Hi, we want a camera drone for our web shop: a small quadcopter with satellite positioning, for people buying their first one. It sends 720p video to a phone over Wi-Fi and also records to a microSD card that the owner can reach from outside. The camera is tilted by hand, from level to at least 40 degrees down, and stays where it's put. We plan 50,000 a year. Cost matters a lot: this sits at the cheap end of the middle, but it can't look like a toy.

It has to weigh under 250 g ready to fly, because that keeps owners in the lightest legal class. Flight time is 12 minutes on a 7.4 V pack, drawing 26 W on average. Our charger takes 7.4 V packs outside the drone, so the pack must come out without tools. Assembled, the drone must fit a carton of 380 x 380 x 120 mm inside. It flies in dry weather, 0 to 40 °C. Beginners drop it from 20 cm onto its feet and drift into walls at walking pace, and the blades shouldn't be what hits first. At dusk you should be able to tell front from rear.

Everything goes out by parcel, and returns eat our margin. A broken blade should be a fix at home with a small screwdriver, and a dead motor a quick bench repair without soldering. The maker is a plastics moulder with a hand assembly line. Their presses run one colour at a time, and their moulds can have straight slides but no collapsing cores.

**Design reasoning**

**What 250 g and a 20 cm drop ask for**

I budget 225 g, but the pieces add up to about 242 g, so I calculate with 242 g, or 2.37 N. Each rotor must give 1.05 N at full thrust. Four give 4.2 N, 1.8 times the weight, which leaves something for climbing and steering.

The hardest load is the landing. I take 70 N in all, 17.5 N on each leg. The drop holds 0.242 x 9.81 x 0.2 = 0.475 J, so the legs and arms must give about 14 mm as a spring (2 x 0.475 / 70) to keep the peak there. They won't: a solid 16 mm ABS rod gives 17.5 x 106³ / (3 x 2,200 x 3,217) = 1 mm, and the slot adds only a few. The peak will be higher, so the feet need soft pads or the arms more strength before a drop test.

**Large, slow rotors in a 380 mm carton**

Average power decides the blade size. With 150 mm blades, the ideal hover power is 2.2 W a rotor, 8.8 W in all. The boards and lamps take about 2 W of the 26, so motors, gears and blades together need 37 % efficiency. With 100 mm blades the ideal rises by half, to 13.2 W, and the need to 55 %, too much for cheap motors. Blades of 180 mm would need shafts 196 mm apart to keep the same 16 mm between tips, and with guards the craft would measure about 391 mm.

So the shafts stand 166 mm apart across and 174 mm along. Diagonal pairs turn the same way, which steering requires, so there are two hands of propeller.

**12 mN m from a small motor**

At full thrust a rotor needs 12 mN m at 7,000 rpm. A brushed coreless motor of 8.5 x 20 mm gives about 2.4 mN m, a fifth of that. A brushless motor could drive the blade directly, but needs its own three-phase controller at every corner, and cost rules that out. I gear the brushed motor down: 9 teeth to 51, module 0.3. That gives 2.4 x 5.67 x 0.9 = 12.2 mN m, with almost nothing spare. The 0.9 is a guess, so full thrust must first be measured on a thrust stand.

The rotor shaft is 420 stainless steel, cold formed, knurled, hardened and ground to 1.99 mm. It slides into two 2 x 5 x 2.5 ball bearings, 24.3 mm apart between centres. One carrier in PA6-GF30 holds bearings and motor, so the 9.0 mm gear centres don't depend on the pod. The wheel and the drive bush are acetal, pressed on the shaft's ends. Lift passes through the wheel's hub into the lower bearing.

**Arms that can be replaced**

Arms moulded with the body would save eight screws, but one broken arm would then scrap the body. Folding arms would need a hinge that holds the landing moment, 17.5 N x 106 mm = 1.86 N m. I use four identical fixed arms of 16 mm, each with its pod, held by two 2 mm washer-head screws from inside the body. The arm's upper edge bears about 7.7 mm above the screws, so they share 240 N, 120 N each, over about 6 mm of full thread.

A through slot 9.4 mm high keeps the arm's section thin enough to mould. The floor under it is only 1.2 mm thick above the lead channel. I estimate about 20 MPa in the lower chord, still to be tested.

The legs are PA6 for toughness. They slide up dovetails in the pods and are trapped by the pod bases.

**Meeting the wall first**

A full ring round each rotor would cost mass that I don't have. Instead a polypropylene loop snaps into each leg. Straight ahead it stands about 7 mm beyond the blade tips, and on the diagonal almost 15 mm. It lies some 22 mm below the blades, so in a lean beyond 15 to 17 degrees, depending on the side, the blade arrives first. It doesn't keep fingers or branches out. To keep the guard in front, the flight program limits lean to 10 degrees, at some cost in wind. On the worst side the guard then still leads by about 2 mm: 22 x (tan 15° - tan 10°) x cos 10° = 2.0. Square edges 0.75 mm thick would cut skin more readily, so the blades' long edges are half round and their tips eased. At 7,000 rpm they can still cut, so box and manual must warn owners to keep hands away until they stand still.

**A pack that slides out, a camera that stays put**

At 7.4 V the peak is 8.5 A, under the pack's 10 A cut-off. Two 700 mAh cells hold 5.18 Wh. The cartridge slides in from the rear and latches by two side tabs that are squeezed to free it, at an estimated 4 N each.

The camera sits in a ball on two trunnions. A silicone washer squeezed from 1.5 to 1.2 mm on each side holds the setting, and a lug stops it at level and at 45 degrees down. The video board lies low behind it, with the card's mouth in the left wall.

**Wires past screwed joints**

The flight board lies above the battery in silicone grommets, with the satellite receiver higher still, under an unplated canopy. Each arm carries a motor pair and a lamp pair between two rails under the arm, clear of the clamped faces. They end in a flat plug that passes a window in the arm's seat and is pressed into the board through a hatch under the canopy. Two 31 mm wire aerials are taped inside the shells.

The processor holds each motor to 2 A, because a blocked one would draw 7 A.

**One colour at a time, 50,000 times**

At this volume nearly every piece that isn't bought is an injection moulding. With single-colour presses, each colour is its own piece: black ABS shells, arms and caps; white ABS canopy and belly cover; plated ABS rings and hub domes; tinted polycarbonate lenses. One lens mould serves blue in front and red behind. Propellers are polypropylene, which bends before it breaks.

Walls are mostly about 1.2 mm with 0.6 degrees of draft. The body parts down the middle into two shells. The arm screws run at about 45 degrees to the mould's pull, so their eight holes are drilled in a jig. The boards are FR4, placed and reflowed; the video socket has through-hole pins and is soldered afterwards, like the wires. Motors, bearings, cells, video board, camera, receiver, connectors and screws are bought.

**Building and mending**

The lamp goes into the arm first. Each drive is built up outside its pod and lowered in. Leads, cover, leg, ring, cap and base follow. Two arms go on each shell, then tray, boards and camera go into the right shell and the left one closes it. The plugs are pressed home, and canopy, belly, propellers, guards and battery finish it.

For a blade, the owner lifts out the hub dome and undoes one screw. For a motor, the propeller and two pod screws come off, then the cap and the trim ring, and the motor lifts out and unplugs.

**Check against the brief**

- Carton: met, about 339 x 331 x 104 mm over guards and tail, in 380 x 380 x 120 mm.
- Under 250 g: to be weighed with the larger pack. The model adds up to about 242 g, with only 8 g spare.
- 12 minutes: 5.18 Wh / 26 W gives 12 minutes only if the pack is emptied. With a landing reserve it is missed. A fifth more cell would add about 6 g and use up most of the mass margin. The pack must have it all the same: two 840 mAh cells hold 6.22 Wh and leave 1 Wh after 12 minutes. The tray has no room for them, so the whole body must widen with the cartridge, and the mouldings must lose what all this adds.
- 26 W average: to be tested.
- 7.4 V pack, out without tools: met. Whether the buyer's charger fits its three-blade socket is still to be asked.
- Tilt: met, level to 45 degrees down. Holding its setting is to be tested. Looking level, the front blades may enter the top of a wide picture, since their tips stand 28 degrees above the lens; the camera's angle of view must be chosen to suit.
- 720p video over Wi-Fi and satellite positioning: parts provided; performance to be tested.
- Card reached from outside: met; it stands 0.5 mm proud in a finger scoop.
- 20 cm drop: not shown; pads or stronger arms come first. Parcel post: to be tested.
- Wall: not met yet. The guard touches first up to the 10 degrees of lean that the flight program allows. A gust or a bump that tips the craft beyond 15 to 17 degrees still brings the blades in first. At walking pace, 1.4 m/s, the loop must also take 0.24 J; it gives more than its 2 mm lead, and the blades follow. It must reach further out, for which the carton leaves 20 mm a side.
- Front from rear: blue and red lamps; how far they read at dusk is to be tested.
- Blade and motor repair: met, no soldering.
- 0 to 40 °C: to be tested. The pods are vented and unsealed, so sand can reach the gears unless the vents get gauze.
- Maker's limits: met, with straight slides and single colours.
- Cost: not costed. Fifty screws are a real labour load. Parts and labour must be priced before tooling.
- Not a toy in looks: for the buyer to judge.

**Bare blades, short flights**

The blades stay open to fingers and branches. The buyer hasn't yet said whether that will do for beginners; if not, each rotor needs a full ring. The model that follows still has the small cells in a narrow body, the short guards and the hard feet, and these hold up its release for tooling.

design.py (build123d, millimetres) builds the pieces and their assembly, and ends with product, the parts list, where each made piece names the folder of its shop programs. Its other words: bodies: what moves as one, the first standing still; joins: how the copies of a body hold; joints: a tree, each at 0 in the pose drawn; after: joints that move first; holds_by: the pair that keeps a setting, or hand, or load; stops: copies that meet at the end of a range; couples: gears, screws, belts and cables; cables: drawn only; order: each copy with the way it comes from, and how far; show: about six seconds of the product at work; comes_out: pulls right out; limbs: a latch, tab or flap that bends as part of its piece; yearly: how many are made in a year; spec: the ratings, loads, sizes and flows of such a product; drives: what moves each axis; tools: tool points with their payload; balances: it walks, flies, swims or balances. Part 1 of 3:

FILE: design.py
"""X to the drone's right, y forward, z up."""
import math
from functools import cache

from build123d import *


# ---------------------------------------------------------------- whole craft
TRACK, WHEELBASE = 166, 174  # between rotor shafts, across and along
ARM_ANGLES = {"front": 45, "rear": 46.5}  # from the x axis
WALL = 1.2
DRAFT = 0.6
PLAY = 0.1
SCREW_D, PILOT, CLEAR, HEAD_ROOM, BOSS = 1.7, 1.4, 1.9, 3.5, 3.7  # thread-forming screws and their bosses

# ---------------------------------------------------------------- body
# The line on which canopy and belly meet the shells, from the tail round the nose and back under the battery:
# y, z, half width, half width of the middle panel, height of the crease over the line, height of the crown.
RIM = [(-68.5, 103.3, 3, 1.5, 1.15, 1.2), (-67, 102.8, 6, 3.5, 1.4, 1.6), (-64, 101.8, 8.8, 5.5, 1.8, 2.2), (-58, 99.8, 11.7, 7.5, 2.6, 3.3),
       (-49, 97, 13.8, 9, 3.5, 4.5), (-32, 92.5, 15.8, 10, 4.2, 5.4), (-14, 88.3, 17, 11, 4.1, 5.3), (2, 84.5, 17.8, 11.5, 3.7, 4.8),
       (15, 81, 18.2, 11.8, 3.4, 4.5), (28, 76, 18.4, 12.3, 3.4, 4.6), (40, 70, 18.5, 12.8, 3.9, 5.3), (50, 63.5, 18.5, 13.2, 5, 6.7),
       (56.5, 57.7, 18.5, 13.4, 7.2, 10), (59.5, 52, 18.5, 13.5, 9.2, 13.4), (58.5, 46, 18.5, 13.4, 8.3, 12), (54, 38.5, 18.5, 13.2, 6.5, 9.6),
       (46, 28.5, 18.5, 13, 5.6, 8.4), (37, 20, 18.4, 12.5, 4.4, 6.4), (28, 15.8, 18.2, 12, 3.2, 4.4), (15, 14.5, 18, 12, 2.7, 3.4),
       (0, 14.6, 17.7, 12, 2.5, 3.1), (-14, 14.8, 17.2, 11.5, 2.4, 3), (-24, 15, 15.5, 10.5, 2.2, 2.7), (-30, 15.1, 12.3, 8, 1.9, 2.3),
       (-34, 15.2, 8, 5, 1.5, 1.7), (-36.3, 15.2, 3, 1.5, 1.15, 1.2)]
NOSE_ROW = 13
CHIN_ROW = 18  # where the canopy ends and the belly cover begins
SKIN, LAND = 1.3, 1.0  # wall and edge of canopy and belly
# The black hull in plan: height, then x, y from the rear ridge forward.
HULL = [(11, [(0, -35.6), (5, -34.6), (10.5, -31), (14.5, -24), (16.2, -13), (16.7, 2), (17.2, 24), (17.4, 66)]),
        (15, [(0, -35.2), (5, -34.2), (10.2, -30.7), (14.2, -24), (16, -13), (16.7, 2), (17.2, 24), (17.4, 66)]),
        (20, [(0, -34.4), (4.7, -33.3), (9, -29.8), (12.4, -23.5), (14.8, -13), (16.3, 2), (17.2, 24), (17.4, 66)]),
        (26, [(0, -36.2), (4, -35), (7.9, -31), (11.3, -24), (14, -13), (16.1, 2), (17.2, 24), (17.4, 66)]),
        (33, [(0, -39.4), (3.5, -38.3), (7.6, -33.5), (11.2, -26.5), (13.9, -14), (16.1, 2), (17.2, 24), (17.4, 66)]),
        (52, [(0, -44.5), (3.5, -43.4), (7.6, -38.6), (11.2, -31.5), (14, -16), (16.1, 2), (17.2, 24), (17.4, 66)]),
        (72, [(0, -49.9), (3.5, -48.8), (7.4, -44), (10.6, -36.5), (13.4, -18), (15.9, 2), (17.2, 24), (17.4, 66)]),
        (90, [(0, -54.7), (3.5, -53.6), (7.2, -48.8), (10.4, -41), (13.8, -20), (16.1, 2), (17.2, 24), (17.4, 66)]),
        (108, [(0, -59.5), (3.5, -58.4), (7.2, -53.6), (10.4, -45.5), (14, -22), (16.1, 2), (17.2, 24), (17.4, 66)])]
# The scoop over the battery tower, through the saddle and up the neck: x, then y, z.
SCOOP = [(-1, [(-60, 66), (-52, 73), (-48.8, 79.7), (-43.5, 81.7), (-35.5, 80.3), (-29.5, 74.5), (-24.5, 68.7), (-18, 67), (-12, 68), (-10.4, 73), (-10.6, 80), (-15, 85), (-28, 89.3), (-41, 95), (-48, 108)]),
         (4, [(-59, 64.5), (-50.5, 71.5), (-46.7, 77.6), (-42, 80.5), (-35.5, 79.8), (-30, 74.3), (-24.7, 68), (-18, 66.6), (-10, 67.5), (-7.4, 73), (-7.8, 79.7), (-13, 85), (-27, 89.5), (-40, 95.2), (-47, 108)]),
         (8, [(-56, 62), (-47.5, 70), (-43, 75.7), (-39.3, 78.4), (-35, 78.7), (-30.4, 73.8), (-25, 67.2), (-18, 65.9), (-6.5, 67), (-2, 72.7), (-2.5, 79), (-10, 84.7), (-25, 89.4), (-39, 95.3), (-46, 108)]),
         (12, [(-52, 59), (-44.5, 67.5), (-40.5, 73), (-37.5, 76), (-34.3, 76.6), (-30.6, 72.7), (-25.2, 66), (-18.5, 64.9), (-3, 66.4), (5.5, 72), (5, 77.7), (-5.5, 84), (-22, 89.2), (-37, 95.3), (-45, 108)]),
         (19, [(-46, 53), (-40, 62), (-37.5, 67), (-35.5, 70), (-33.3, 71), (-30.8, 68.5), (-26, 63), (-19, 62.5), (4, 65), (19, 70), (18, 75), (3, 83), (-16, 89), (-33, 95.3), (-43, 108)])]
LINER_IN = 0.8  # the tail's black liner stands this far inside the canopy's edge
VISOR_Z, VISOR_HALF, VISOR_DEEP = (41.6, 83.8), 1.75, 1.2
CHIN_Z, CHIN_HALF, CHIN_R = (15.3, 39.8), 10.5, (10, 4.5)
VENT_OVAL = (20.3, 7.6, 4.3)  # the grille under the battery: height of its middle, half width, half height
BUTTON_Y, BUTTON_D, BUTTON_TOP, BUTTON_TRAVEL = -15.3, 5, 68.6, 0.25
BUTTON_GUIDE = 63.9  # the foot of the collar that keeps the button square
BUTTON_FLOAT = 0.3  # between the button's flange and that collar, so that the shells never hold the switch down
HATCH_Y, HATCH_HALF, HATCH_R = (22.1, 46), 12.2, 4  # under the canopy; the plugs go in through it once the shells are closed
SEAT_WALL, FLANK_WALL = 2.3, 2.1  # between an arm and its screws, and of the flank that carries both seats
FLANK = [(-14, 19.5, 2), (14, 26, 2), (33, 30.5, 2), (33, 59.3, 2), (-29, 59.3, 2), (-23.5, 25, 2)]
NOSE_SCREW = (53, 51.5)
SHELL_SCREWS = [(1, NOSE_SCREW, 0.7), (1, (28, 21.5), 0), (-1, (-13, 23.6), 0), (-1, (-2.3, 73.5), 0)]  # side of the head, place, half the lug between
SHELL_PINS = [(-34, 75.5), (-27.5, 19.7), (53.4, 57.7)]
BELLY_X, BELLY_Y = 8.8, (-18.2, 22)  # four screws clamp a pad of each shell between belly cover and tray
BELLY_SCREWS, BELLY_SEAT, BELLY_TOP, PAD_TOP = [(s * BELLY_X, y) for y in BELLY_Y for s in (1, -1)], 14, 15.2, 16.6

# ---------------------------------------------------------------- battery
SEAM_AT, SEAM_LEAN = (-32.7, 49), 15
CAP = [(-70, 26.6), (-26.7, 26.6, 2.5), (-38.1, 69, 4), (-45, 76.3), (-52, 78.6), (-70, 80)]  # what the battery's end takes of the hull
CASE_HALF, CASE_Z, CASE_FRONT, CASE_WALL = 8.2, (28.3, 56.9), 27, 1.1
CELL, CELL_REAR = (6.5, 43, 26), -23
CELL_PAD, PAD_ROOM, PAD_Z = (10, 2.8, 8), 2, 33  # foam holds the cells by their ends, so that their faces have 0.6 each to swell into
MODULE_Y = CELL_REAR + CELL[1] + PAD_ROOM  # the back of the protection board
NOSE_CHAMFER, DIRECTOR = 0.9, (0.4, 0.3)  # lead-in; width and height of the ridge that melts in welding
TAB, TAB_ROOT, TAB_OUT, BARB_OUT, CATCH_IN = (-4.8, 2.6), 10.5, 12, 9.45, 8.8  # along the seam; ahead of it; from the middle
TAB_THICK = 1.5  # a tab frees at about 4 N
TAB_STOP = 1.4  # how far a tab goes in before it meets the other
RED_LENS, RED_HALF = (-14.8, 27.1), 2.45
RED_BACK, RED_FLANGE = 7, 3.4  # behind the seam; from the middle
GLOW_BOARD = (-11, 23, 8, 1, -5.8)  # from, to, width, thickness, its face behind the seam
GLOW_HOLES = [(2.2, 1.5), (-2.2, 1.5)]
PLUG_Z, PLUG_W, PLUG_H = 50, 10, 6

CAMERA_AT, CAMERA_R, CAMERA_HALF, CAMERA_RING = (45.5, 34), 12.5, 8, 9.6
CAMERA_DOWN, CAMERA_RANGE = 40, 45
TRUNNION_D, LEAD_AT, FLEX_SLOT = 5, 225, (7, 1)  # the slot passes a flat cable 6 wide
STOP_R, STOP_W, STOP_SPAN, LUG_AT, LUG_SPAN = 7.3, 1.6, 35, 150, 20  # arcs round the trunnions: two on each shell, one on each side of the ball
WASHER, WASHER_ROOM = (7.8, 5.1, 1.5), 1.2  # about 7 N on each side, and 25 N mm to tilt the ball
FLOOR_Z, BULKHEAD_Y, TRAY_TABS, TRAY_TAB_HALF = (26.9, 28.1), (28.2, 29.4), (3, 22), 13.6
RAMP, RAMP_HALF = [(-27.5, 26.3), (-22, FLOOR_Z[1])], 7.5  # leads the battery from the sill up to the tray's floor
BOARD_Z, BOARD_T, BOARD_FLOAT = 60, 1, 0.3
DAMPER_D, DAMPER_WAIST, DAMPER_H, DAMPER_SQUEEZE, SHOULDER_D = 4.4, 3.2, 2, 0.2, 2.4  # grommets with a flange on each face of the board, on shoulder screws
SHOULDER_L = BOARD_T + 2 * DAMPER_H
BOARD_SCREWS = [(x * s, y) for x, y in ((10.6, -5), (7.4, 31)) for s in (1, -1)]
BOARD_EDGE = [(11.4, -19.5), (11.4, -11), (12.8, -8), (12.8, 48)]
ARM_SOCKETS, VIDEO_SOCKET, GPS_SOCKET = {"front": (8.1, 38), "rear": (4.2, 25.4)}, (7.6, 45.2), (0, 42.4)  # the middles of their bodies
SUPPLY_HOLES, AERIAL_HOLE = [(x, 36.8) for x in (-2.9, 0, 2.9)], (-10, -18.2)
VIDEO_Z, VIDEO_SCREWS = 19.2, [(7, -5.5), (-7, 15.3)]
CARD, CARD_Y, CARD_Z, HOLDER_MOUTH, HOLDER_DEEP = (15, 11, 1), 5.8, 21.2, 14.5, 12.5  # microSD; seated, it stands 0.5 out of the skin, in a scoop for the finger
GPS_Y, GPS_Z, GPS_SIZE, TAPE = 11.7, 70.2, (18, 18, 6), 0.6

# ---------------------------------------------------------------- arm and pod: x outward from the rotor shaft, z from the floor
POD_TOP, POD_BOTTOM, POD_SLANT = 70.3, 40.3, 3
POD_R_TOP, POD_R_BOTTOM, POD_BORE = 15.1, 14.8, 13.5
RING_H, CAP_TOP, CAP_R, CAP_FLAT_R = 1.7, 76.8, 14, 9.3
VENT_ANGLES, VENT_SPAN, VENT_R, VENT_W = [180 + 34 * (k - 2.5) for k in range(6)], 17, 11.2, 2
INNER_VENT_ANGLES, INNER_VENT_SPAN, INNER_VENT_R, INNER_VENT_W = (112, 180, 248), 42, 7.3, 1.6
POD_SCREWS = [polar(10.8, a) for a in (60, -60)]
BASE_BULGE = 1.9
BASE_SEAT, LUG_BOTTOM, LUG_TOP, EAR_TOP = 41.4, 42.6, 47.6, 49.2  # what the two base screws clamp
ARM_D, ARM_Z, ARM_RISE, ARM_END = 16, 57.6, 6, -94
SLOT_FROM, SLOT_TO, SLOT_H, SLOT_R, SLOT_LIP = -27.5, -85.3, 9.4, 3.5, 0.3
POST_AT, POST_D = -55.3, 7.2
ARM_BLEND = 1.5  # between arm and pod
SEAM, SEAM_AT_POD, SEAM_STEP = -5.9, -4, (-25.6, -24.4)  # the cover's joint, below the arm's axis, and where it steps up
LEAD_GROOVE, LEAD_RAILS, RAIL_ENDS = 2.8, 4.6, (-81.5, -30.5)  # the leads lie between two rails under the arm, clear of the faces that are screwed together
COVER_SCREWS, COVER_SEAT = [(-22.3, y) for y in (4.3, -4.3)], 49.9
POST_X, POST_Z = POST_AT * math.cos(math.radians(ARM_RISE)), ARM_Z + POST_AT * math.sin(math.radians(ARM_RISE))
POST_SEAT, POST_FOOT, POST_GROOVE = POST_Z - 6.45, POST_Z - 5.5, POST_Z - 4.6  # the cover's third screw goes up into the post; the leads lie in a groove round its foot
POST_BOSS, POST_RELIEF = 5.4, 7.8
ROOT_SCREW_X, ROOT_SCREW_Y, ROOT_CUP_D, ROOT_FLOOR = -90.3, 4.2, 12.6, -86.5
ARM_SCREW_D, ARM_PILOT, ARM_CLEAR, ARM_WASHER, ARM_PILOT_DEEP = 2, 1.6, 2.2, 4.6, 8.3
ROOT_Z = ARM_Z + ROOT_SCREW_X * math.tan(math.radians(ARM_RISE))
LEAD_NOTCH = 4
LENS_FROM, LENS_TO, LENS_W, LENS_H, LENS_NECK = -28.4, -41.2, 15, 4.6, 8
GRAIN, GRAIN_DEEP = 1.1, 0.12  # pitch and depth of the lens's diamond grain
LENS_WALL, LENS_NECK_TOP, LENS_NECK_END = 1.15, 1.85, -24.9
LENS_PLAN = [(LENS_FROM, LENS_W / 2, 2), (LENS_TO, LENS_W / 2, 5), (LENS_TO, -LENS_W / 2, 5), (LENS_FROM, -LENS_W / 2, 2)]
LAMP_PEG, LAMP_BOARD, LAMP_HOLES = -32.5, (-39.4, -25.4, 5.6, 0.8), (-26.7, 1.2)  # the lamp's board: from, to, width, thickness
LEG_TOP, LEG_WINDOW, LEG_WINDOW_W = 65, (10.5, 33), 6.4
# height, outer face, floor of the recess, half width of the face, tips of the flanges and their half width
LEG = [(0, 13.1, 12.9, 6, 10.4, 6.6), (12.5, 13.7, 12.6, 6.1, 10, 6.9), (40, 14.8, 13.2, 6.3, 9.1, 7.5), (LEG_TOP, 14.8, 13.2, 6.05, 9.36, 7.2)]
GUARD_ROOT, GUARD_Z, GUARD_RISE = 14, 60.5, 5
# the guard's loop from its root to the middle of its bow: x, y, width and height of the rod
GUARD = [(13.9, 2.4, 2.2, 4.6), (26, 11.3, 2.1, 4.2), (38, 20.1, 2, 3.7), (50, 28.9, 2, 3.2), (61.5, 37.3, 2, 2.8), (67, 39.9, 2, 2.6), (73, 39.8, 2.1, 2.5),
         (78.5, 36.5, 2.3, 2.5), (82.5, 30.5, 2.7, 2.5), (85.6, 21, 3.2, 2.5), (87.3, 11, 3.6, 2.5), (88, 0, 3.8, 2.5)]
PRONG, PRONG_Z, PRONG_H = [(13.6, 1.05), (7.7, 1.05), (7.7, 1.7), (9.05, 2.25), (9.32, 2.25), (9.55, 1.85), (13.6, 1.85)], 57.2, 2.4  # barbs with a 60 degree ramp, so that the guard pulls out
GUARD_PLUG, GUARD_PLUG_Z, GUARD_PLUG_TIP = 8, (60.2, 63.4), 8.3  # a plug in a socket of the leg takes the bow's leverage off the prongs
# its tongue, which lies in the leg's recess: height, back, face, half width
GUARD_TONGUE = [(33.2, 13.55, 14.5, 3.3), (55.8, 13.3, 14.75, 4.05), (55.85, 13.3, 14.75, 4.6), (PRONG_Z + PRONG_H / 2, 13.25, 14.77, 4.65), (GUARD_Z, 13.3, 14.8, 4.6), (LEG_TOP - 0.1, 13.35, 14.75, 4.55)]

# ---------------------------------------------------------------- rotor
PROP_D = 150
STEM_D, STEM_BOTTOM, HUB_D, HUB_BOTTOM, HUB_TOP, HUB_FLOOR, DOME_D, DOME_TOP = 6.2, 79.3, 10, 86, 91.3, 89.6, 8.2, 95.6
# radius, leading and trailing edge across, their heights, thickness, camber
BLADE = [(3, 3, -3.2, 90.1, 87.4, 1.5, 0.2), (12, 5.6, -8.4, 90.7, 86.5, 1.3, 0.6), (21, 7.1, -12.3, 90.8, 85.8, 1.15, 0.85), (30, 7.3, -12.2, 90.8, 85.9, 1.1, 0.85),
         (39, 6.9, -10.9, 90.7, 86.4, 1, 0.75), (48, 6.4, -9.7, 90.6, 86.9, 0.95, 0.65), (57, 5.8, -8.5, 90.5, 87.3, 0.9, 0.55), (66, 5.2, -7.3, 90.4, 87.7, 0.9, 0.45),
         (72, 4.8, -6.5, 90.35, 88, 0.85, 0.38)]
# the same round the tip, which thins toward its end
BLADE_TIP = [(73.3, 4.4, -6, 90.3, 88.15, 0.85, 0.34), (74.3, 3.6, -5.15, 90.2, 88.4, 0.85, 0.25), (74.75, 2.9, -4.4, 90.15, 88.65, 0.75, 0.15), (PROP_D / 2, 2.4, -3.9, 90.1, 88.8, 0.4, 0.1)]
BLADE_EDGE = 0.75  # thickness of the half-round edges
# Gearing, motor and bearings
MODULE, PINION_TEETH, GEAR_TEETH, SHIFT, PRESSURE_ANGLE, BACKLASH = 0.3, 9, 51, 0.35, 20, 0.09
CENTRES = MODULE * (PINION_TEETH + GEAR_TEETH) / 2
MOTOR_ANGLE = 225
MOTOR_AT = polar(CENTRES, MOTOR_ANGLE)
MOTOR_D, MOTOR_L, MOTOR_SHAFT, MOTOR_SHAFT_OUT, MOTOR_FACE = 8.5, 20, 1, 5, 48.7
PINION_BOTTOM, PINION_L = 43.8, 3.2
MOTOR_END = MOTOR_FACE + MOTOR_L - 0.4  # the end cap, which the leads leave
INLINE, INLINE_R, INLINE_ANGLE, INLINE_Z = (4.5, 5.9, 6), 8.9, 135, 58  # the motor's 2-pole socket, 2.0 pitch
GEAR_END, GEAR_BOTTOM, GEAR_W = 42.2, 44.2, 2.4
BEARING_BORE, BEARING_D, BEARING_W, BALL_D = 2, 5, 2.5, 0.8  # MR52ZZ
TUBE_D, TUBE_WAIST, TUBE_TOP, MOTOR_SEAT = 7.4, 61, 74.4, 8
COLLAR_FOOT = TUBE_TOP - 2.2  # the cap's collar holds the top of the bearing tube
SLIP, END_FLOAT = 0.01, 0.3  # the shaft slides into its bearings; wheel and bush are each pressed home on an end of it
SHAFT_D, SHAFT_BOTTOM, SHAFT_TOP, SHAFT_CHAMFER, GRIP = BEARING_BORE - SLIP, 43.2, 82.4, 0.3, 0.04
NECK_D, NECK_Z = 1.8, 77  # the upper knurl lies on a neck, so that it passes the bearings
KNURLS = [(SHAFT_BOTTOM + 0.4, LUG_TOP - 0.6), (NECK_Z + 0.8, SHAFT_TOP - 0.5)]  # under the main gear and the drive bush
BUSH_D, BUSH_SHOULDER, BUSH_SPIGOT, BUSH_TOP = 4.7, STEM_BOTTOM - 0.2, 4.3, 88.5
BUSH_FLATS, FLATS_FROM = 3.4, 85.5  # the spigot stays round over the shaft
DOME_SPIGOT, DOME_LAND, DOME_GRIP = 6.4, 1.6, 0.09  # the dome sits in the hub on three lands, and comes out at about 10 N
DOME_NOTCH = (2.6, 0.6)  # for a fingernail


# ---------------------------------------------------------------- drawing aids
def polar(r, angle):
    return r * math.cos(math.radians(angle)), r * math.sin(math.radians(angle))


def lean(length, angle=DRAFT):
    return length * math.tan(math.radians(angle))


def both_ways(points):
    """An outline that is symmetric about its first axis, from one half of it."""
    return [*points, *[(a, -b) for a, b in reversed(points) if b]]


def box_of(a0, a1, b0, b1):
    return [(a0, b0), (a1, b0), (a1, b1), (a0, b1)]


def outline(points, plane=Plane.XY, radius=0):
    """A flat face through the corners; a third number in a corner rounds it."""
    face = Face(Wire.make_polygon([p[:2] for p in points]))
    for p in points:
        if r := p[2] if len(p) > 2 else radius:
            face = face.fillet_2d(r, [face.vertices().sort_by_distance((*p[:2], 0))[0]])
    return plane * face


def shrunk(points, by):
    """The outline with every side moved inward."""
    turn = math.copysign(1, sum(p[0] * q[1] - q[0] * p[1] for p, q in zip(points, [*points[1:], points[0]])))
    out = []
    for before, here, after in zip([points[-1], *points], points, [*points[1:], points[0]]):
        a, b = (Vector(p[1] - q[1], q[0] - p[0]).normalized() * turn for p, q in ((before, here), (here, after)))
        move = (a + b) * (by / (1 + a.dot(b)))
        out.append((here[0] + move.X, here[1] + move.Y, *here[2:]))
    return out


def block(points, start, end, plane=Plane.XY, draft=DRAFT, radius=0):
    """The outline at start, drawn along the plane's normal to end and narrowing by the draft."""
    far = shrunk(points, lean(abs(end - start), draft))
    return Solid.make_loft([outline(p, plane.offset(h), radius).outer_wire() for p, h in ((points, start), (far, end))], ruled=True)


def pin(d, start, end, at=(0, 0), plane=Plane.XY, draft=DRAFT):
    """A round boss or core pin, d across at start and narrowing by the draft toward end."""
    base = Plane(plane.from_local_coords((*at, start)), plane.x_dir, plane.z_dir * math.copysign(1, end - start))
    length = abs(end - start)
    return Solid.make_cone(d / 2, d / 2 - lean(length, draft), length, base) if draft else Solid.make_cylinder(d / 2, length, base)


def dowel(d, start, end, at=(0, 0), plane=Plane.XY, draft=1, lead=0.3):
    """A locating pin with a chamfered end."""
    shank = pin(d, start, end, at, plane, draft)
    return shank.chamfer(lead, None, shank.edges().sort_by_distance(plane.from_local_coords((*at, end)))[:1])


def dowel_hole(d, start, end, at=(0, 0), plane=Plane.XY, draft=0, lead=0.3):
    """A hole with a chamfered mouth."""
    return pin(d, start, end, at, plane, draft) + pin(d + 2 * lead, start, start + math.copysign(lead + 0.1, end - start), at, plane, 45)


def half_section(points):
    """Radius and height of a round piece, to be revolved about z."""
    return outline(points, Plane.XZ)


def eased(rows, steps):
    """The rows with more between them, on curves that never overshoot."""
    rates = [[v - u for u, v in zip(a, b)] for a, b in zip(rows, rows[1:])]
    slopes = [rates[0], *([2 * p * q / (p + q) if p * q > 0 else 0 for p, q in zip(a, b)] for a, b in zip(rates, rates[1:])), rates[-1]]
    blend = lambda t, a, b, p, q: (1 + 2 * t) * (1 - t) ** 2 * a + t * (1 - t) ** 2 * p + t * t * (3 - 2 * t) * b + t * t * (t - 1) * q
    return [*(tuple(blend(i / steps, *v) for v in zip(rows[k], rows[k + 1], slopes[k], slopes[k + 1])) for k in range(len(rates)) for i in range(steps)), tuple(rows[-1])]


def lefts(points):
    """The unit normal to the left of a line of points, at each of them."""
    return [Vector(a[1] - b[1], b[0] - a[0]).normalized() for a, b in zip([points[0], *points], [*points[1:], points[-1]])]


def beside(points, by):
    return [(p[0] + n.X * by, p[1] + n.Y * by) for p, n in zip(points, lefts(points))]


def curved(points, corners, plane):
    """A closed wire: a smooth curve through the points, then straight through the corners."""
    curve = Edge.make_spline([Vector(*p) for p in points], parameters=list(range(len(points))))
    return plane * Wire([curve, *Wire.make_polygon([points[-1], *corners, points[0]], close=False).edges()])


def sculpted(rows, plane, corners, wall=0):
    """A solid through curves on parallel planes, its curved face moved to their left by the wall."""
    levels = eased([(level, *(v for p in points for v in p)) for level, points in rows], 3)
    curves = [(row[0], eased(list(zip(row[1::2], row[2::2])), 2)) for row in levels]
    wires = []
    for (h0, below), (level, points), (h1, above) in zip([curves[0], *curves], curves, [*curves[1:], curves[-1]]):
        moved = []
        for p, n, a, b in zip(points, lefts(points), below, above):
            by = wall * math.hypot(1, n.dot(Vector(*b) - Vector(*a)) / (h1 - h0))
            moved.append((p[0] + n.X * by, p[1] + n.Y * by))
        wires.append(curved(moved, corners, plane.offset(level)))
    return Solid.make_loft(wires)


SIDE = Plane.YZ  # outlines in y, z, drawn along x
FRONT = Plane.XZ  # outlines in x, z, drawn along -y


# ---------------------------------------------------------------- the body's skin
def rim_line(out=0):
    """The rim in side view, run on past both its ends and moved outward."""
    return beside(eased([(-80, 107.2), *[r[:2] for r in (RIM[0], *RIM[3:-3])], (-36, 15.2), (-62, 15.5)], 2), out)


def inside_rim(out=0, draft=DRAFT, start=-1, end=20):
    """All that lies within the rim, across the craft."""
    return Solid.make_loft([curved(rim_line(out - lean(x, draft)), [(-90, 15), (-90, 107)], SIDE.offset(x)) for x in (start, end)], ruled=True)


def rim_planes():
    """At each row of the rim, the plane across it: x to the right, y out of the body."""
    spine = Edge.make_spline([Vector(0, *r[:2]) for r in RIM])
    ways = [spine.tangent_at(Vector(0, *r[:2])) for r in RIM]
    return [Plane((0, *r[:2]), (1, 0, 0), -way) for r, way in zip(RIM, ways)]


@cache
def crown(wall=0, deep=2, first=0, last=len(RIM) - 1):
    """The white skin round the rim as a solid, or with a wall the room under it."""
    wires = []
    for plane, (_, _, half, panel, crease, top) in list(zip(rim_planes(), RIM))[first:last + 1]:
        band = math.atan2(crease - LAND, half - panel)
        middle = math.atan2(top - crease, panel)
        corner = (panel - wall * math.sin((band + 2 * middle) / 2), crease - wall * math.cos((band + 2 * middle) / 2))
        edge = (half - wall * math.sin(band) - 0.3 * wall, LAND - wall * math.cos(band) + 0.3 * wall * math.tan(band))
        foot = (edge[0] + 0.2, -deep - wall)
        flip = lambda p: (-p[0], p[1])
        wires.append(plane * Wire([Edge.make_spline([flip(corner), (0, top - wall), corner], parameters=[0, 1, 2]),
                                   *Wire.make_polygon([corner, edge, foot, flip(foot), flip(edge), flip(corner)], close=False).edges()]))
    return Solid.make_loft(wires)


@cache
def hull(wall=0):
    rows = [(z, [(-points[1][0], points[1][1]), *points]) for z, points in HULL]
    return sculpted(rows, Plane.XY, [(-8, 70), (-8, -20)], wall)


@cache
def scoop(wall=0):
    return sculpted(SCOOP, SIDE, [(-75, 110), (-75, 60)], -wall)


def liner():
    """The thin black tongue under the canopy's tail."""
    plan = [(half - LINER_IN, y + LINER_IN * (y < -60)) for y, _, half, *_ in RIM[:7]] + [(16.2, 2), (15.4, 12)]
    plan = eased([(-plan[0][0], plan[0][1]), *plan], 2)
    tongue = Solid.extrude(Face(curved(plan, [(-8, 12), (-8, -60)], Plane.XY.offset(76))), (0, 0, 34))
    return tongue.cut(inside_rim(-WALL - 0.4, draft=-DRAFT, start=-10))


@cache
def body_skin():
    """The right half of the black body, battery included."""
    with BuildPart() as skin:
        add(hull())
        add(scoop(), mode=Mode.SUBTRACT)
        add(liner())
        add(inside_rim(-0.03), mode=Mode.INTERSECT)
        split(bisect_by=SIDE)
    return skin.part


# ---------------------------------------------------------------- arm and pod
ALONG = Plane((0, 0, ARM_Z), (math.cos(math.radians(ARM_RISE)), 0, math.sin(math.radians(ARM_RISE))), (-math.sin(math.radians(ARM_RISE)), 0, math.cos(math.radians(ARM_RISE))))
ARM_SIDE = Plane(ALONG.origin, ALONG.x_dir, (0, -1, 0))  # along the arm and up
ARM_ACROSS = Plane(ALONG.origin, (0, 1, 0), ALONG.x_dir)  # across the arm and up
POD_FLOOR = Plane((0, 0, POD_BOTTOM), (math.cos(math.radians(POD_SLANT)), 0, -math.sin(math.radians(POD_SLANT))), (math.sin(math.radians(POD_SLANT)), 0, math.cos(math.radians(POD_SLANT))))


def arm_rod(d):
    return pin(d, -5, ARM_END - 3, plane=ARM_ACROSS, draft=0)


def barrel(grow=0):
    """The pod's outside, run on below its slanted rim."""
    side = eased([(POD_R_BOTTOM + grow, 38), (POD_R_TOP + grow, POD_TOP)], 2)
    return Solid.revolve(Face(curved(side, [(0, POD_TOP), (0, 38)], FRONT)), 360, Axis.Z)


def under_seam(half=10, lower=0, beyond=0):
    """What belongs to the cover: all below the stepped joint."""
    joint = [(beyond - 3, SEAM_AT_POD - lower), (SEAM_STEP[1], SEAM_AT_POD - lower), (SEAM_STEP[0], SEAM - lower), (-100 - beyond, SEAM - lower)]
    return block([*joint, (-100 - beyond, -60), (beyond - 3, -60)], -half, half, ARM_SIDE, draft=0)


def lamp_pocket():
    """The hollow next to the pod, open below, with the notch for the lens's neck."""
    pocket = block(both_ways([(-26.4, 4.5), (-22.5, 4.5), (-22, 5.7), (-8, 5.7)]), 47, 66) & (arm_rod(ARM_D - 2 * WALL) + block(box_of(-30, -5, -7, 7), -12, -1, ALONG, draft=0))
    notch = block(box_of(-27.7, -25, -4.3, 4.3), 46, 58) & block(box_of(-32, -22, -6, 6), -12, 1.9, ALONG, draft=0)
    return pocket + notch


def leg_socket():
    """The dovetail in the pod's outer side."""
    return block(both_ways([(8.95, 7.72), (13.8, 6.45), (18, 6.45)]), 37, LEG_TOP + 0.05)


def lead_notch(grow=0):
    return block(box_of(-17, -12, -LEAD_NOTCH / 2 - grow, LEAD_NOTCH / 2 + grow), 37, 57)


def root_notch():
    return block(box_of(ARM_END - 3, ROOT_FLOOR - 0.1, -3.9, 3.9), ROOT_Z - 9, ROOT_Z - 3.5)


def post_hole():
    ramps = [(POST_AT - 0.6 + along, up) for along, up in ((-7, -9), (-7, SEAM), (-3, -5.1), (3, -5.1), (7, SEAM), (7, -9))]
    groove = pin(POST_RELIEF, POST_Z - 9, POST_GROOVE, (POST_X, 0)) + block(ramps, -2.9, 2.9, ARM_SIDE, 0) - pin(POST_BOSS - 0.1, POST_GROOVE + 1, POST_FOOT, (POST_X, 0))
    return groove + pin(PILOT + 0.04, POST_FOOT - 0.1, POST_Z + 6.7, (POST_X, 0))


def lead_rails():
    runs = [(RAIL_ENDS[0], POST_X - 7.3), (POST_X + 7.3, RAIL_ENDS[1])]
    under_arm = arm_rod(ARM_D - 2.1) & under_seam(lower=-0.2)
    return [block(box_of(*run, s * LEAD_GROOVE / 2, s * LEAD_RAILS / 2), 50, 40, draft=0) & under_arm for run in runs for s in (1, -1)]


def root_screw_hole():
    return [pin(HEAD_ROOM, ROOT_Z + 6.3, ROOT_Z + 10, (ROOT_SCREW_X, 0), draft=-1), pin(CLEAR, ROOT_Z + 4.5, ROOT_Z + 7, (ROOT_SCREW_X, 0), draft=0)]


def cover_pilots():
    return [pin(PILOT + 0.04, 49, 59, at) for at in COVER_SCREWS]


def make_arm():
    with BuildPart() as arm:
        add([arm_rod(ARM_D).rotate(Axis(ALONG.origin, ALONG.x_dir), -90), barrel()])
        fillet(arm.edges().filter_by(GeomType.BSPLINE), ARM_BLEND)
        split(bisect_by=SIDE.offset(ARM_END))
        for way in (1, -1):
            add(block(box_of(SLOT_TO, SLOT_FROM, -SLOT_H / 2, SLOT_H / 2), 0, way * 9, ARM_SIDE, -1, SLOT_R), mode=Mode.SUBTRACT)
        lips = [e for e in arm.edges() if abs((e @ 0.5).Y) > 6 and (e @ 0.5).X < SLOT_FROM + 2 and all(v.X > ARM_END + 2 for v in e.vertices())]
        fillet(lips, SLOT_LIP)
        waist, foot, half = POST_AT + POST_D / 2, POST_AT + POST_D / 2 + 2.2, SLOT_H / 2 + 0.2
        with BuildSketch(ARM_SIDE):
            with BuildLine():
                ThreePointArc((foot, half), (waist + 0.6, half - 1.7), (waist, 1.2))
                Line((waist, 1.2), (waist, -1.2))
                ThreePointArc((waist, -1.2), (waist + 0.6, 1.7 - half), (foot, -half))
                Polyline((foot, -half), (POST_AT, -half), (POST_AT, half), (foot, half))
            make_face()
        revolve(axis=Axis(ALONG.from_local_coords((POST_AT, 0, 0)), ALONG.z_dir))
        add(post_hole(), mode=Mode.SUBTRACT)
        add(lamp_pocket().cut(barrel(), *[pin(BOSS, 47, 66, at, draft=-DRAFT) for at in COVER_SCREWS]), mode=Mode.SUBTRACT)
        add(cover_pilots(), mode=Mode.SUBTRACT)
        # the root: a cup with two bosses for the screws from the shell, and a key above them
        cup = pin(ROOT_CUP_D, ARM_END - 1, ROOT_FLOOR, (0, ROOT_Z), SIDE)
        bosses = [pin(2 * ARM_SCREW_D + 0.4, ROOT_FLOOR + 1, ARM_END - 2, (y, ROOT_Z), SIDE) for y in (ROOT_SCREW_Y, -ROOT_SCREW_Y)]
        add(cup.cut(*bosses, block(box_of(-2.8, 2.8, ROOT_Z + 4.5, ROOT_Z + 9), ROOT_FLOOR + 1, ARM_END - 2, SIDE)), mode=Mode.SUBTRACT)
        add(block(box_of(-1.8, 1.8, ROOT_Z + 4.7, ROOT_Z + 6.2), ARM_END + 0.5, ARM_END - 1.4, SIDE, 3))
        add([pin(ARM_PILOT, ARM_END, ARM_END + ARM_PILOT_DEEP, (y, ROOT_Z), SIDE) for y in (ROOT_SCREW_Y, -ROOT_SCREW_Y)], mode=Mode.SUBTRACT)
        add(root_screw_hole(), mode=Mode.SUBTRACT)
        add([under_seam().cut(barrel()), root_notch()], mode=Mode.SUBTRACT)
        add(lead_rails())
        # the barrel, with two lugs for the base screws, a third foot for the carrier and the cheeks of the leg's dovetail
        add(block(box_of(-17, 17, -17, 17), 0, -5, POD_FLOOR), mode=Mode.SUBTRACT)
        foot = block(box_of(CENTRES + 2.3, 15, -0.7, 0.7), LUG_BOTTOM, LUG_TOP).rotate(Axis.Z, MOTOR_ANGLE)
        lugs = [block([(x, y * s) for x, y in [(3.6, 7.6), (5.6, 6.9), (8.5, 6.9), (8.5, 14), (2.6, 14)]], LUG_BOTTOM, LUG_TOP) for s in (1, -1)]
        cheeks = [block(box_of(7.7, 16, 5.7 * s, 15 * s), LUG_BOTTOM, LEG_TOP + 1.3) for s in (1, -1)]
        add(pin(2 * POD_BORE, LUG_BOTTOM, POD_TOP + 1, draft=-DRAFT).cut(*lugs, foot, *cheeks), mode=Mode.SUBTRACT)
        add(pin(2 * POD_BORE, LUG_BOTTOM, 37, draft=-1), mode=Mode.SUBTRACT)
        add([leg_socket(), lead_notch(), *[pin(CLEAR, 42, 49, at, draft=0) for at in POD_SCREWS]], mode=Mode.SUBTRACT)
    return arm.part


COVER_SEATS = [*((at, COVER_SEAT) for at in COVER_SCREWS), ((POST_X, 0), POST_SEAT)]


def cover_wells():
    return [pin(HEAD_ROOM, seat, seat - 5, at, draft=-1) for at, seat in COVER_SEATS]


def make_arm_cover():
    with BuildPart() as cover:
        add(arm_rod(ARM_D))
        add(under_seam(), mode=Mode.INTERSECT)
        add(block(both_ways([(ARM_END, 4.8), (SEAM_STEP[0] - 0.4, 4.8), (SEAM_STEP[1] + 0.3, 7.2), (-5, 7.2)]), 30, 60, draft=0), mode=Mode.INTERSECT)
        add(barrel(PLAY), mode=Mode.SUBTRACT)
        # the channel for the leads, wider at the pod
        channel = block(both_ways([(ARM_END - 1, 3.5), (ROOT_FLOOR, 3.5), (ROOT_FLOOR + 4, 2.4), (-26, 2.4), (-24.5, 1.55), (-20, 1.55), (-18.5, 4.6), (-5, 4.6)]), 30, 60, draft=0)
        add((channel + pin(POST_RELIEF - 0.4, 30, 60, (POST_X, 0), draft=0)) & arm_rod(ARM_D - 1.9), mode=Mode.SUBTRACT)
        add(pin(POST_BOSS, POST_Z - 9, POST_FOOT, (POST_X, 0)) & arm_rod(ARM_D - 1))
        add([*cover_wells(), *[pin(CLEAR, seat - 1, seat + 4, at, draft=0) for at, seat in COVER_SEATS]], mode=Mode.SUBTRACT)
        # two props under the lens, and the boss for the screw at the root
        props = [block(box_of(-27.5, -26, 2.6 * s, 4 * s), 48.3, 54) for s in (1, -1)]
        add([p & block(box_of(-32, -22, -6, 6), -6.3, -LENS_H / 2, ALONG, draft=0) for p in props])
        add(pin(BOSS + 0.1, ROOT_Z - 7.3, ROOT_Z + 4.55, (ROOT_SCREW_X, 0)))
        chamfer(cover.edges().group_by(Axis.Z)[-1].filter_by(GeomType.CIRCLE), 0.4)
        add(pin(PILOT, ROOT_Z + 5, ROOT_Z - 4, (ROOT_SCREW_X, 0)), mode=Mode.SUBTRACT)
    return cover.part


def lens_room(wall):
    """The hollow under the lens's head and neck."""
    head = block([(x, y, r - wall + 0.1) for x, y, r in shrunk(LENS_PLAN, wall)], -LENS_H / 2, LENS_H / 2 - wall, draft=1)
    return [head, block(box_of(LENS_FROM - 3, -24, -LENS_NECK / 2 + wall, LENS_NECK / 2 - wall), -LENS_H / 2, LENS_NECK_TOP - wall)]


def make_arm_lens():
    """Along the arm from the rotor shaft, z from the arm's axis."""
    low, high = -LENS_H / 2, LENS_H / 2
    with BuildPart() as lens:
        add(block(LENS_PLAN, low, high, draft=1))
        fillet(lens.edges().group_by(Axis.Z)[-1], 0.8)
        # on the sides the grain runs straight, so that it leaves the mould
        rim = outline(LENS_PLAN).outer_wire().offset_2d(0.4 - GRAIN_DEEP)
        tip = rim.param_at_point((rim.bounding_box().min.X, 0, 0))
        add([pin(0.8, low, high, tuple(rim @ ((tip + k * GRAIN / rim.length) % 1))[:2], draft=-1) for k in range(-15, 16)], mode=Mode.SUBTRACT)
        vees = [block([(k * GRAIN - 0.4, high + GRAIN_DEEP), (k * GRAIN, high - GRAIN_DEEP), (k * GRAIN + 0.4, high + GRAIN_DEEP)], -12, 12, SIDE, 0) for k in range(-6, 7)]
        field = block([(x, y, r - 1) for x, y, r in shrunk(LENS_PLAN, 1)], 0, high + 1, draft=0)
        for angle in (45, -45):
            add([Pos((LENS_FROM + LENS_TO) / 2, 0) * Rot(0, 0, angle) * vee & field for vee in vees], mode=Mode.SUBTRACT)
        add(block(box_of(LENS_FROM - 1, LENS_NECK_END, -LENS_NECK / 2, LENS_NECK / 2), low, LENS_NECK_TOP))
        add(block(box_of(-26, LENS_NECK_END - 0.05, -3, 3), LENS_NECK_TOP - 0.05, LENS_NECK_TOP + 0.6))  # hooks behind the slot's end wall
        add(lens_room(LENS_WALL), mode=Mode.SUBTRACT)
        add([pin(2.4, high - LENS_WALL + 0.1, low + LAMP_BOARD[3], (LAMP_PEG, 0)), pin(1.34, 0, low, (LAMP_PEG, 0), draft=0)])
    return lens.part


def make_lamp_board():
    start, end, width, thick = LAMP_BOARD
    with BuildPart() as board:
        extrude(outline(box_of(start - LAMP_PEG, end - LAMP_PEG, -width / 2, width / 2), radius=1), thick, dir=(0, 0, 1))
        Hole(0.7)
    return board.part


def vent(r, angle, span, width, start, end, draft):
    """A curved slot round the rotor shaft."""
    wires = []
    for z, w in ((start, width / 2), (end, width / 2 - lean(abs(end - start), draft))):
        a, b, cap = angle - span / 2, angle + span / 2, math.degrees(w / r)
        arcs = [(polar(r + w, a), polar(r + w, angle), polar(r + w, b)), (polar(r + w, b), polar(r, b + cap), polar(r - w, b)),
                (polar(r - w, b), polar(r - w, angle), polar(r - w, a)), (polar(r - w, a), polar(r, a - cap), polar(r + w, a))]
        wires.append(Plane.XY.offset(z) * Wire([Edge.make_three_point_arc(*arc) for arc in arcs]))
    return Solid.make_loft(wires, ruled=True)


def make_pod_ring():
    top = POD_TOP + RING_H
    with BuildPart() as ring:
        revolve(half_section([(12.75, POD_TOP - 1.2), (13.5, POD_TOP - 1.2), (13.75, POD_TOP - 0.9), (13.77, POD_TOP), (POD_R_TOP, POD_TOP), (POD_R_TOP - 0.05, top, 1), (12.7, top)]), Axis.Z)
    return ring.part


def cap_room():
    """All below the middle of the cap's wall."""
    return Solid.revolve(half_section([(0, 40), (12.55, 40), (12.55, POD_TOP + RING_H + 1.1), (CAP_FLAT_R - 0.25, CAP_TOP - WALL / 2), (0, CAP_TOP - WALL / 2)]), 360, Axis.Z)


def cap_vents():
    outer = [vent(VENT_R + 0.1, a, VENT_SPAN, VENT_W, CAP_TOP, POD_TOP + RING_H + 0.9, 2) for a in VENT_ANGLES]
    return outer + [vent(INNER_VENT_R - 0.3, a, INNER_VENT_SPAN, INNER_VENT_W, CAP_TOP + 0.1, CAP_TOP - 2, 2) for a in INNER_VENT_ANGLES]


def make_pod_cap():
    foot = POD_TOP + RING_H
    with BuildPart() as cap:
        revolve(half_section([(BUSH_D / 2 + 0.45, CAP_TOP), (CAP_FLAT_R, CAP_TOP, 1.5), (CAP_R, foot + 0.5), (CAP_R + 0.02, foot), (12.68, foot), (12.67, foot - 0.9), (12.4, foot - 1.2), (11.65, foot - 1.2),
                              (11.6, foot + 1.1), (CAP_FLAT_R - 0.5, CAP_TOP - WALL), (BUSH_D / 2 + 0.45, CAP_TOP - WALL)]), Axis.Z)
        tube = lambda z: TUBE_D / 2 - lean(z - LUG_TOP)
        revolve(half_section([(tube(CAP_TOP - 1), CAP_TOP - 1), (tube(COLLAR_FOOT + 0.4), COLLAR_FOOT + 0.4), (tube(COLLAR_FOOT) + 0.3, COLLAR_FOOT), (4.45, COLLAR_FOOT), (4.5, CAP_TOP - 1)]), Axis.Z)
        add(cap_vents(), mode=Mode.SUBTRACT)
        for at in POD_SCREWS:  # the posts that the base screws draw down
            add(pin(2 * SCREW_D, EAR_TOP, CAP_TOP, at, draft=-0.55) & cap_room())
            add(pin(PILOT, EAR_TOP, EAR_TOP + 9, at), mode=Mode.SUBTRACT)
        add(pin(1.8, MOTOR_END + 0.3, CAP_TOP, polar(CENTRES, MOTOR_ANGLE + 16), draft=-DRAFT) & cap_room())  # keeps the motor from creeping out of its seat
    return cap.part


def base_openings():
    """The vents, and the wells of the two screws."""
    vents = [vent(r, a, span, width, 37.5, 42.4, 1) for r, angles, span, width in ((VENT_R, VENT_ANGLES, VENT_SPAN, VENT_W), (INNER_VENT_R, INNER_VENT_ANGLES, INNER_VENT_SPAN, INNER_VENT_W)) for a in angles]
    return vents + [pin(HEAD_ROOM, BASE_SEAT, 37.5, at, draft=-DRAFT) for at in POD_SCREWS]


def dish(wall=0, top=0.8):
    """The base's bulge under the pod's slanted rim, or with a wall the hollow in it."""
    floor = wall - BASE_BULGE
    return POD_FLOOR.location * Solid.revolve(half_section([(0, floor), (CAP_FLAT_R - 0.3 * wall, floor, 4), (15 - 0.3 * wall, floor + 2.1), (15 - 0.3 * wall, top), (0, top)]), 360, Axis.Z)


def make_pod_base():
    bore = pin(2 * POD_BORE - PLAY, 37, 45, draft=0)
    with BuildPart() as base:
        add(dish().cut(dish(WALL, 3)))
        add([pin(5.5, 38, LUG_BOTTOM, at) & dish(WALL / 2, 4) for at in POD_SCREWS])
        add(block(box_of(9.8, 13, -4, 4), -0.7, 0.85, POD_FLOOR) & dish(WALL / 2, 4))  # the leg stands on this lip
        add(bore, mode=Mode.INTERSECT)
        # a tongue shuts the notch that the motor's leads were laid in through
        tongue = block(box_of(-16, -12.6, -LEAD_NOTCH / 2 + 0.15, LEAD_NOTCH / 2 - 0.15), 41.1, 47.7)
        add((tongue & pin(2 * POD_R_BOTTOM, 41, 48)).cut(pin(2 * POD_BORE, 41.9, 49, draft=-1)))
        # the leg's flanges pass either side of the lip that keeps it in
        for s in (1, -1):
            add(block([(x, y * s) for x, y in [(8.9, 7.8), (8.9, 5.8), (11.8, 4.6), (11.8, -1), (16, -1), (16, 7.8)]], 37, 44, draft=0), mode=Mode.SUBTRACT)
        add([*base_openings(), *[pin(CLEAR, 38, 44, at, draft=0) for at in POD_SCREWS]], mode=Mode.SUBTRACT)
    return base.part

def leg_room(wall=1.15, foot=1.2):
    """The open side of the leg's channel."""
    rows = [(foot, *LEG[0][1:]), *LEG[1:-1], (LEG_TOP + 1, *LEG[-1][1:])]
    halves = [(z, [(tip - 1, wide - wall + 0.25), (floor - wall, half - wall + 0.2)]) for z, _, floor, half, tip, wide in rows]
    return Solid.make_loft([outline(both_ways(h), Plane.XY.offset(z)).outer_wire() for z, h in halves], ruled=True)


def guard_plug(play, tip, root):
    return block(shrunk(box_of(-GUARD_PLUG / 2, GUARD_PLUG / 2, *GUARD_PLUG_Z), -play), tip, root, SIDE, -DRAFT)


def leg_openings():
    """The window, and the holes for the guard's plug and prongs."""
    return [block(box_of(-LEG_WINDOW_W / 2, LEG_WINDOW_W / 2, *LEG_WINDOW), 10.5, 16, SIDE, -DRAFT), guard_plug(0.04, GUARD_PLUG_TIP - 0.1, 14),
            block(box_of(-1.9, 1.9, PRONG_Z - PRONG_H / 2 - 0.05, PRONG_Z + PRONG_H / 2 + 0.05), 9.5, 14, SIDE, -DRAFT)]


def make_leg():
    with BuildPart() as leg:
        loft([outline(both_ways([(tip, wide), (face - 1.05, half), (face, half - 1.7)]), Plane.XY.offset(z)) for z, face, _, half, tip, wide in LEG], ruled=True)
        for s in (1, -1):  # the foot's round corners
            add(block([(2 * s, -1), (2 * s, 0), (7.1 * s, 0, 4), (7.1 * s, 7), (9 * s, 7), (9 * s, -1)], 8, 16, SIDE, 0), mode=Mode.SUBTRACT)
        room = leg_room() & block(box_of(-9, 9, 1.2, 70), 5, 16, SIDE, 0).cut(*[block([(3 * s, 0), (9 * s, 0), (9 * s, 6.5)], 4, 17, SIDE, 0) for s in (1, -1)])
        ledge = block(box_of(-4.2, 4.2, 40.7, 41.8), 13, 10, SIDE)  # lies on the pod base's lip
        collar = block(box_of(-3.1, 3.1, PRONG_Z - PRONG_H / 2 - 1.2, PRONG_Z + PRONG_H / 2 + 1.2), 13, 9.6, SIDE)
        low, half = GUARD_PLUG_Z[0] - WALL, GUARD_PLUG / 2 + WALL
        add(room.cut(ledge, collar, block(box_of(-8, 8, low, LEG_TOP + 2), 13, 8, SIDE)), mode=Mode.SUBTRACT)
        add(block(box_of(-half, half, low + 0.1, LEG_TOP - 0.3), 10, GUARD_PLUG_TIP, SIDE))
        # the recess for the guard's tongue runs out toward the foot
        recess = [(2, 13.4, 3.6), (12.5, 12.6, 3.3), (33, 13.05, 3.45), (40, 13.2, 3.6), (55.8, 13.2, 4.15)]
        loft([outline(both_ways([(x, w), (x + 3, w + 0.3)]), Plane.XY.offset(z)) for z, x, w in recess], ruled=True, mode=Mode.SUBTRACT)
        add(block(box_of(-4.75, 4.75, 55.7, LEG_TOP + 1), 13.2, 16, SIDE, -2), mode=Mode.SUBTRACT)
        add(block(box_of(-5.3, 5.3, LEG_TOP - 1, LEG_TOP + 1), 13.2, 16, SIDE, -2), mode=Mode.SUBTRACT)  # a notch either side of the tongue's top
        add(leg_openings(), mode=Mode.SUBTRACT)
    return leg.part


GUARD_PLANE = Plane((GUARD_ROOT, 0, GUARD_Z), (math.cos(math.radians(GUARD_RISE)), 0, math.sin(math.radians(GUARD_RISE))), (-math.sin(math.radians(GUARD_RISE)), 0, math.cos(math.radians(GUARD_RISE))))


def make_guard():
    rows = [*GUARD, *[(x, -y, w, h) for x, y, w, h in reversed(GUARD[:-1])]]
    rows = eased([(10, -0.5, *rows[0][2:]), *rows[1:-1], (10, 0.5, *rows[0][2:])], 2)
    rods = []
    for (x, y, w, h), n in zip(rows, lefts(rows)):
        across = Plane((x - GUARD_ROOT, y, 0), (0, 0, 1), (n.Y, -n.X, 0))
        points = [(h / 2 * a, w / 2 * b) for a, b in (polar(1, 45 * k) for k in range(8))]
        rods.append(GUARD_PLANE.location * across.location * Wire([Edge.make_spline(points, periodic=True, parameters=list(range(9)))]))
    with BuildPart() as guard:
        add(Solid.make_loft(rods[1:-1]))
        for s, (end, inner) in ((1, (rods[0], rods[1])), (-1, (rods[-1], rods[-2]))):
            add(Solid.make_loft([end, inner], ruled=True) & block(box_of(GUARD_ROOT, 30, 0, 20 * s), 50, 70, draft=0))
        loft([outline(box_of(back, face, -w, w), Plane.XY.offset(z)) for z, back, face, w in GUARD_TONGUE], ruled=True)
        plug = guard_plug(0, GUARD_PLUG_TIP, 13.6)
        add(plug.chamfer(0.4, None, plug.edges().group_by(Axis.X)[0]))
        for s in (1, -1):  # two prongs snap through the leg's slot
            prong = [(x, y * s) for x, y in PRONG]
            add(block(prong, PRONG_Z - PRONG_H / 2, PRONG_Z + PRONG_H / 2, draft=0))
    return guard.part


# ---------------------------------------------------------------- rotor
def blade_section(row, hand):
    r, lead, trail, high, low, thick, camber = row
    edge = min(BLADE_EDGE, thick) / 2
    fore, aft = lead - edge, trail + edge  # the middles of the half-round edges
    bow = lambda way: [(hand * fore, high + way * edge), (hand * (lead + trail) / 2, (high + low) / 2 + camber + way * thick / 2), (hand * aft, low + way * edge)]
    nose = lambda y, z, way: [(hand * (y + way * a), z + way * b) for a, b in (polar(edge, 45 * k) for k in range(-2, 3))]
    bowed = lambda points: Edge.make_spline(points, parameters=list(range(len(points))))
    return SIDE.offset(r) * Wire([bowed(bow(1)), bowed(nose(aft, low, -1)), bowed(bow(-1)[::-1]), bowed(nose(fore, high, 1))])


def spigot(play=0):
    """The drive bush's upper end, or with play the propeller's bore: round, then ramps up to two flats."""
    flats, ramp = (BUSH_FLATS + play) / 2, FLATS_FROM + 3 * play
    sides = [(3, BUSH_SHOULDER - 1), (3, ramp - 2), (flats, ramp), (flats - lean(BUSH_TOP - ramp), BUSH_TOP)]
    return pin(BUSH_SPIGOT + play, BUSH_SHOULDER, BUSH_TOP) & block([*sides, *[(-y, z) for y, z in reversed(sides)]], -3, 3, SIDE, 0)


def propeller(hand):
    """hand 1 lifts when it turns anticlockwise, seen from above."""
    blade = Solid.make_loft([blade_section(row, hand) for row in [*eased(BLADE, 3), *BLADE_TIP]])
    with BuildPart() as prop:
        revolve(half_section([(0, STEM_BOTTOM), (STEM_D / 2 - 0.05, STEM_BOTTOM), (STEM_D / 2 + 0.05, HUB_BOTTOM), (HUB_D / 2 - 0.1, HUB_BOTTOM, 0.4),
                              (HUB_D / 2, (HUB_BOTTOM + HUB_TOP) / 2), (HUB_D / 2 - 0.1, HUB_TOP, 0.4), (0, HUB_TOP)]), Axis.Z)
        add([blade, blade.rotate(Axis.Z, 180)])
        add([spigot(PLAY), pin(CLEAR, BUSH_TOP - 1, HUB_TOP, draft=0), pin(DOME_SPIGOT, HUB_FLOOR, HUB_TOP + 1, draft=0)], mode=Mode.SUBTRACT)
    return prop.part


def make_propeller_a():
    return propeller(-1)


def make_propeller_b():
    return propeller(1)


def dome_notch():
    width, height = DOME_NOTCH
    return block(box_of(DOME_SPIGOT / 2 - PLAY, DOME_D, -width / 2, width / 2), HUB_TOP, HUB_TOP + height, draft=5)


def make_hub_dome():
    r, inner, foot = DOME_D / 2, 2.15, HUB_FLOOR + 0.15
    neck, land = DOME_SPIGOT / 2 - PLAY, (DOME_SPIGOT + DOME_GRIP) / 2
    with BuildPart() as dome:
        with BuildSketch(Plane.XZ):
            with BuildLine():
                CenterArc((0, DOME_TOP - r), r, 0, 90)
                Line((0, DOME_TOP), (0, DOME_TOP - WALL))
                CenterArc((0, DOME_TOP - WALL - inner), inner, 0, 90)
                Polyline((inner, DOME_TOP - WALL - inner), (2.2, foot), (neck - 0.1, foot), (neck, foot + 0.2), (neck, HUB_TOP), (r, HUB_TOP), (r, DOME_TOP - r))
            make_face()
        revolve(axis=Axis.Z)
        add(dome_notch(), mode=Mode.SUBTRACT)
        span = math.degrees(DOME_LAND / land)
        rib = Solid.revolve(half_section([(neck - 0.3, foot + 0.2), (neck, foot + 0.2), (land, foot + 0.5), (land, HUB_TOP), (neck - 0.3, HUB_TOP)]), span, Axis.Z)
        add([rib.rotate(Axis.Z, angle - span / 2) for angle in (60, 180, 300)])
    return dome.part


def teeth(count, shift, thinned=0, addendum=1):
    """The outline of an involute wheel; its first tooth points along x."""
    angle = math.radians(PRESSURE_ANGLE)
    pitch = MODULE * count / 2
    base, root, tip = pitch * math.cos(angle), pitch + MODULE * (shift - 1.25), pitch + MODULE * (shift + addendum)
    involute = lambda a: math.tan(a) - a
    half = lambda r: math.degrees((math.pi / 2 + 2 * shift * math.tan(angle)) / count - thinned / 2 / pitch + involute(angle) - involute(math.acos(min(base / r, 1))))
    start = max(base, root)
    radii = [start, (start + tip) / 2, tip]
    edges = []
    for k in range(count):
        middle = 360 * k / count
        up, down = ([polar(r, middle + way * half(r)) for r in radii[::-way]] for way in (-1, 1))
        foot, heel, next_foot = polar(root, middle - half(start)), polar(root, middle + half(start)), polar(root, middle + 360 / count - half(start))
        edges += [Edge.make_three_point_arc(*up), Edge.make_line(up[2], down[0]), Edge.make_three_point_arc(*down), Edge.make_line(heel, next_foot)]
        if root < base:
            edges += [Edge.make_line(foot, up[0]), Edge.make_line(down[2], heel)]
    return Face(Wire(edges))


def make_main_gear():
    top = GEAR_BOTTOM + GEAR_W
    with BuildPart() as gear:
        extrude(Plane.XY.offset(GEAR_BOTTOM) * teeth(GEAR_TEETH, -SHIFT, BACKLASH, 0.9), GEAR_W, dir=(0, 0, 1))
        revolve(half_section([(2.1, top), (2.2, top - 1.3), (5.9, top - 1.3), (6, top)]), Axis.Z, mode=Mode.SUBTRACT)
        add([pin(4.2, GEAR_BOTTOM, GEAR_END), pin(3.6, top - 0.1, LUG_TOP - 0.3, draft=2), pin(2.9, top, LUG_TOP, draft=0)])  # the hub carries the lift to the lower bearing
        add(pin(SHAFT_D - GRIP, SHAFT_BOTTOM, 50, draft=0), mode=Mode.SUBTRACT)
    return gear.part


def shaft_profile():
    r, neck = SHAFT_D / 2, NECK_D / 2
    return [(0, SHAFT_BOTTOM), (r - SHAFT_CHAMFER, SHAFT_BOTTOM), (r, SHAFT_BOTTOM + SHAFT_CHAMFER), (r, NECK_Z - 0.3), (neck, NECK_Z),
            (neck, SHAFT_TOP - SHAFT_CHAMFER), (neck - SHAFT_CHAMFER, SHAFT_TOP), (0, SHAFT_TOP)]


def make_rotor_shaft():
    with BuildPart() as shaft:
        revolve(half_section(shaft_profile()), Axis.Z)
    return shaft.part


def make_drive_bush():
    foot = TUBE_TOP + END_FLOAT
    with BuildPart() as bush:
        revolve(half_section([(0, foot), (1.45, foot), (1.45, foot + 0.3), (BUSH_D / 2 - 0.05, foot + 0.5), (BUSH_D / 2, BUSH_SHOULDER), (0, BUSH_SHOULDER)]), Axis.Z)
        add(spigot())
        chamfer(bush.edges().group_by(Axis.Z)[-1], 0.3)
        guide, seat = SHAFT_D / 2 + 0.02, (NECK_D - GRIP) / 2
        revolve(half_section([(0, foot), (guide, foot), (guide, NECK_Z + 0.2), (seat, NECK_Z + 0.6), (seat, SHAFT_TOP), (0, SHAFT_TOP)]), Axis.Z, mode=Mode.SUBTRACT)
        add(pin(PILOT, BUSH_TOP, SHAFT_TOP + 0.7), mode=Mode.SUBTRACT)
    return bush.part
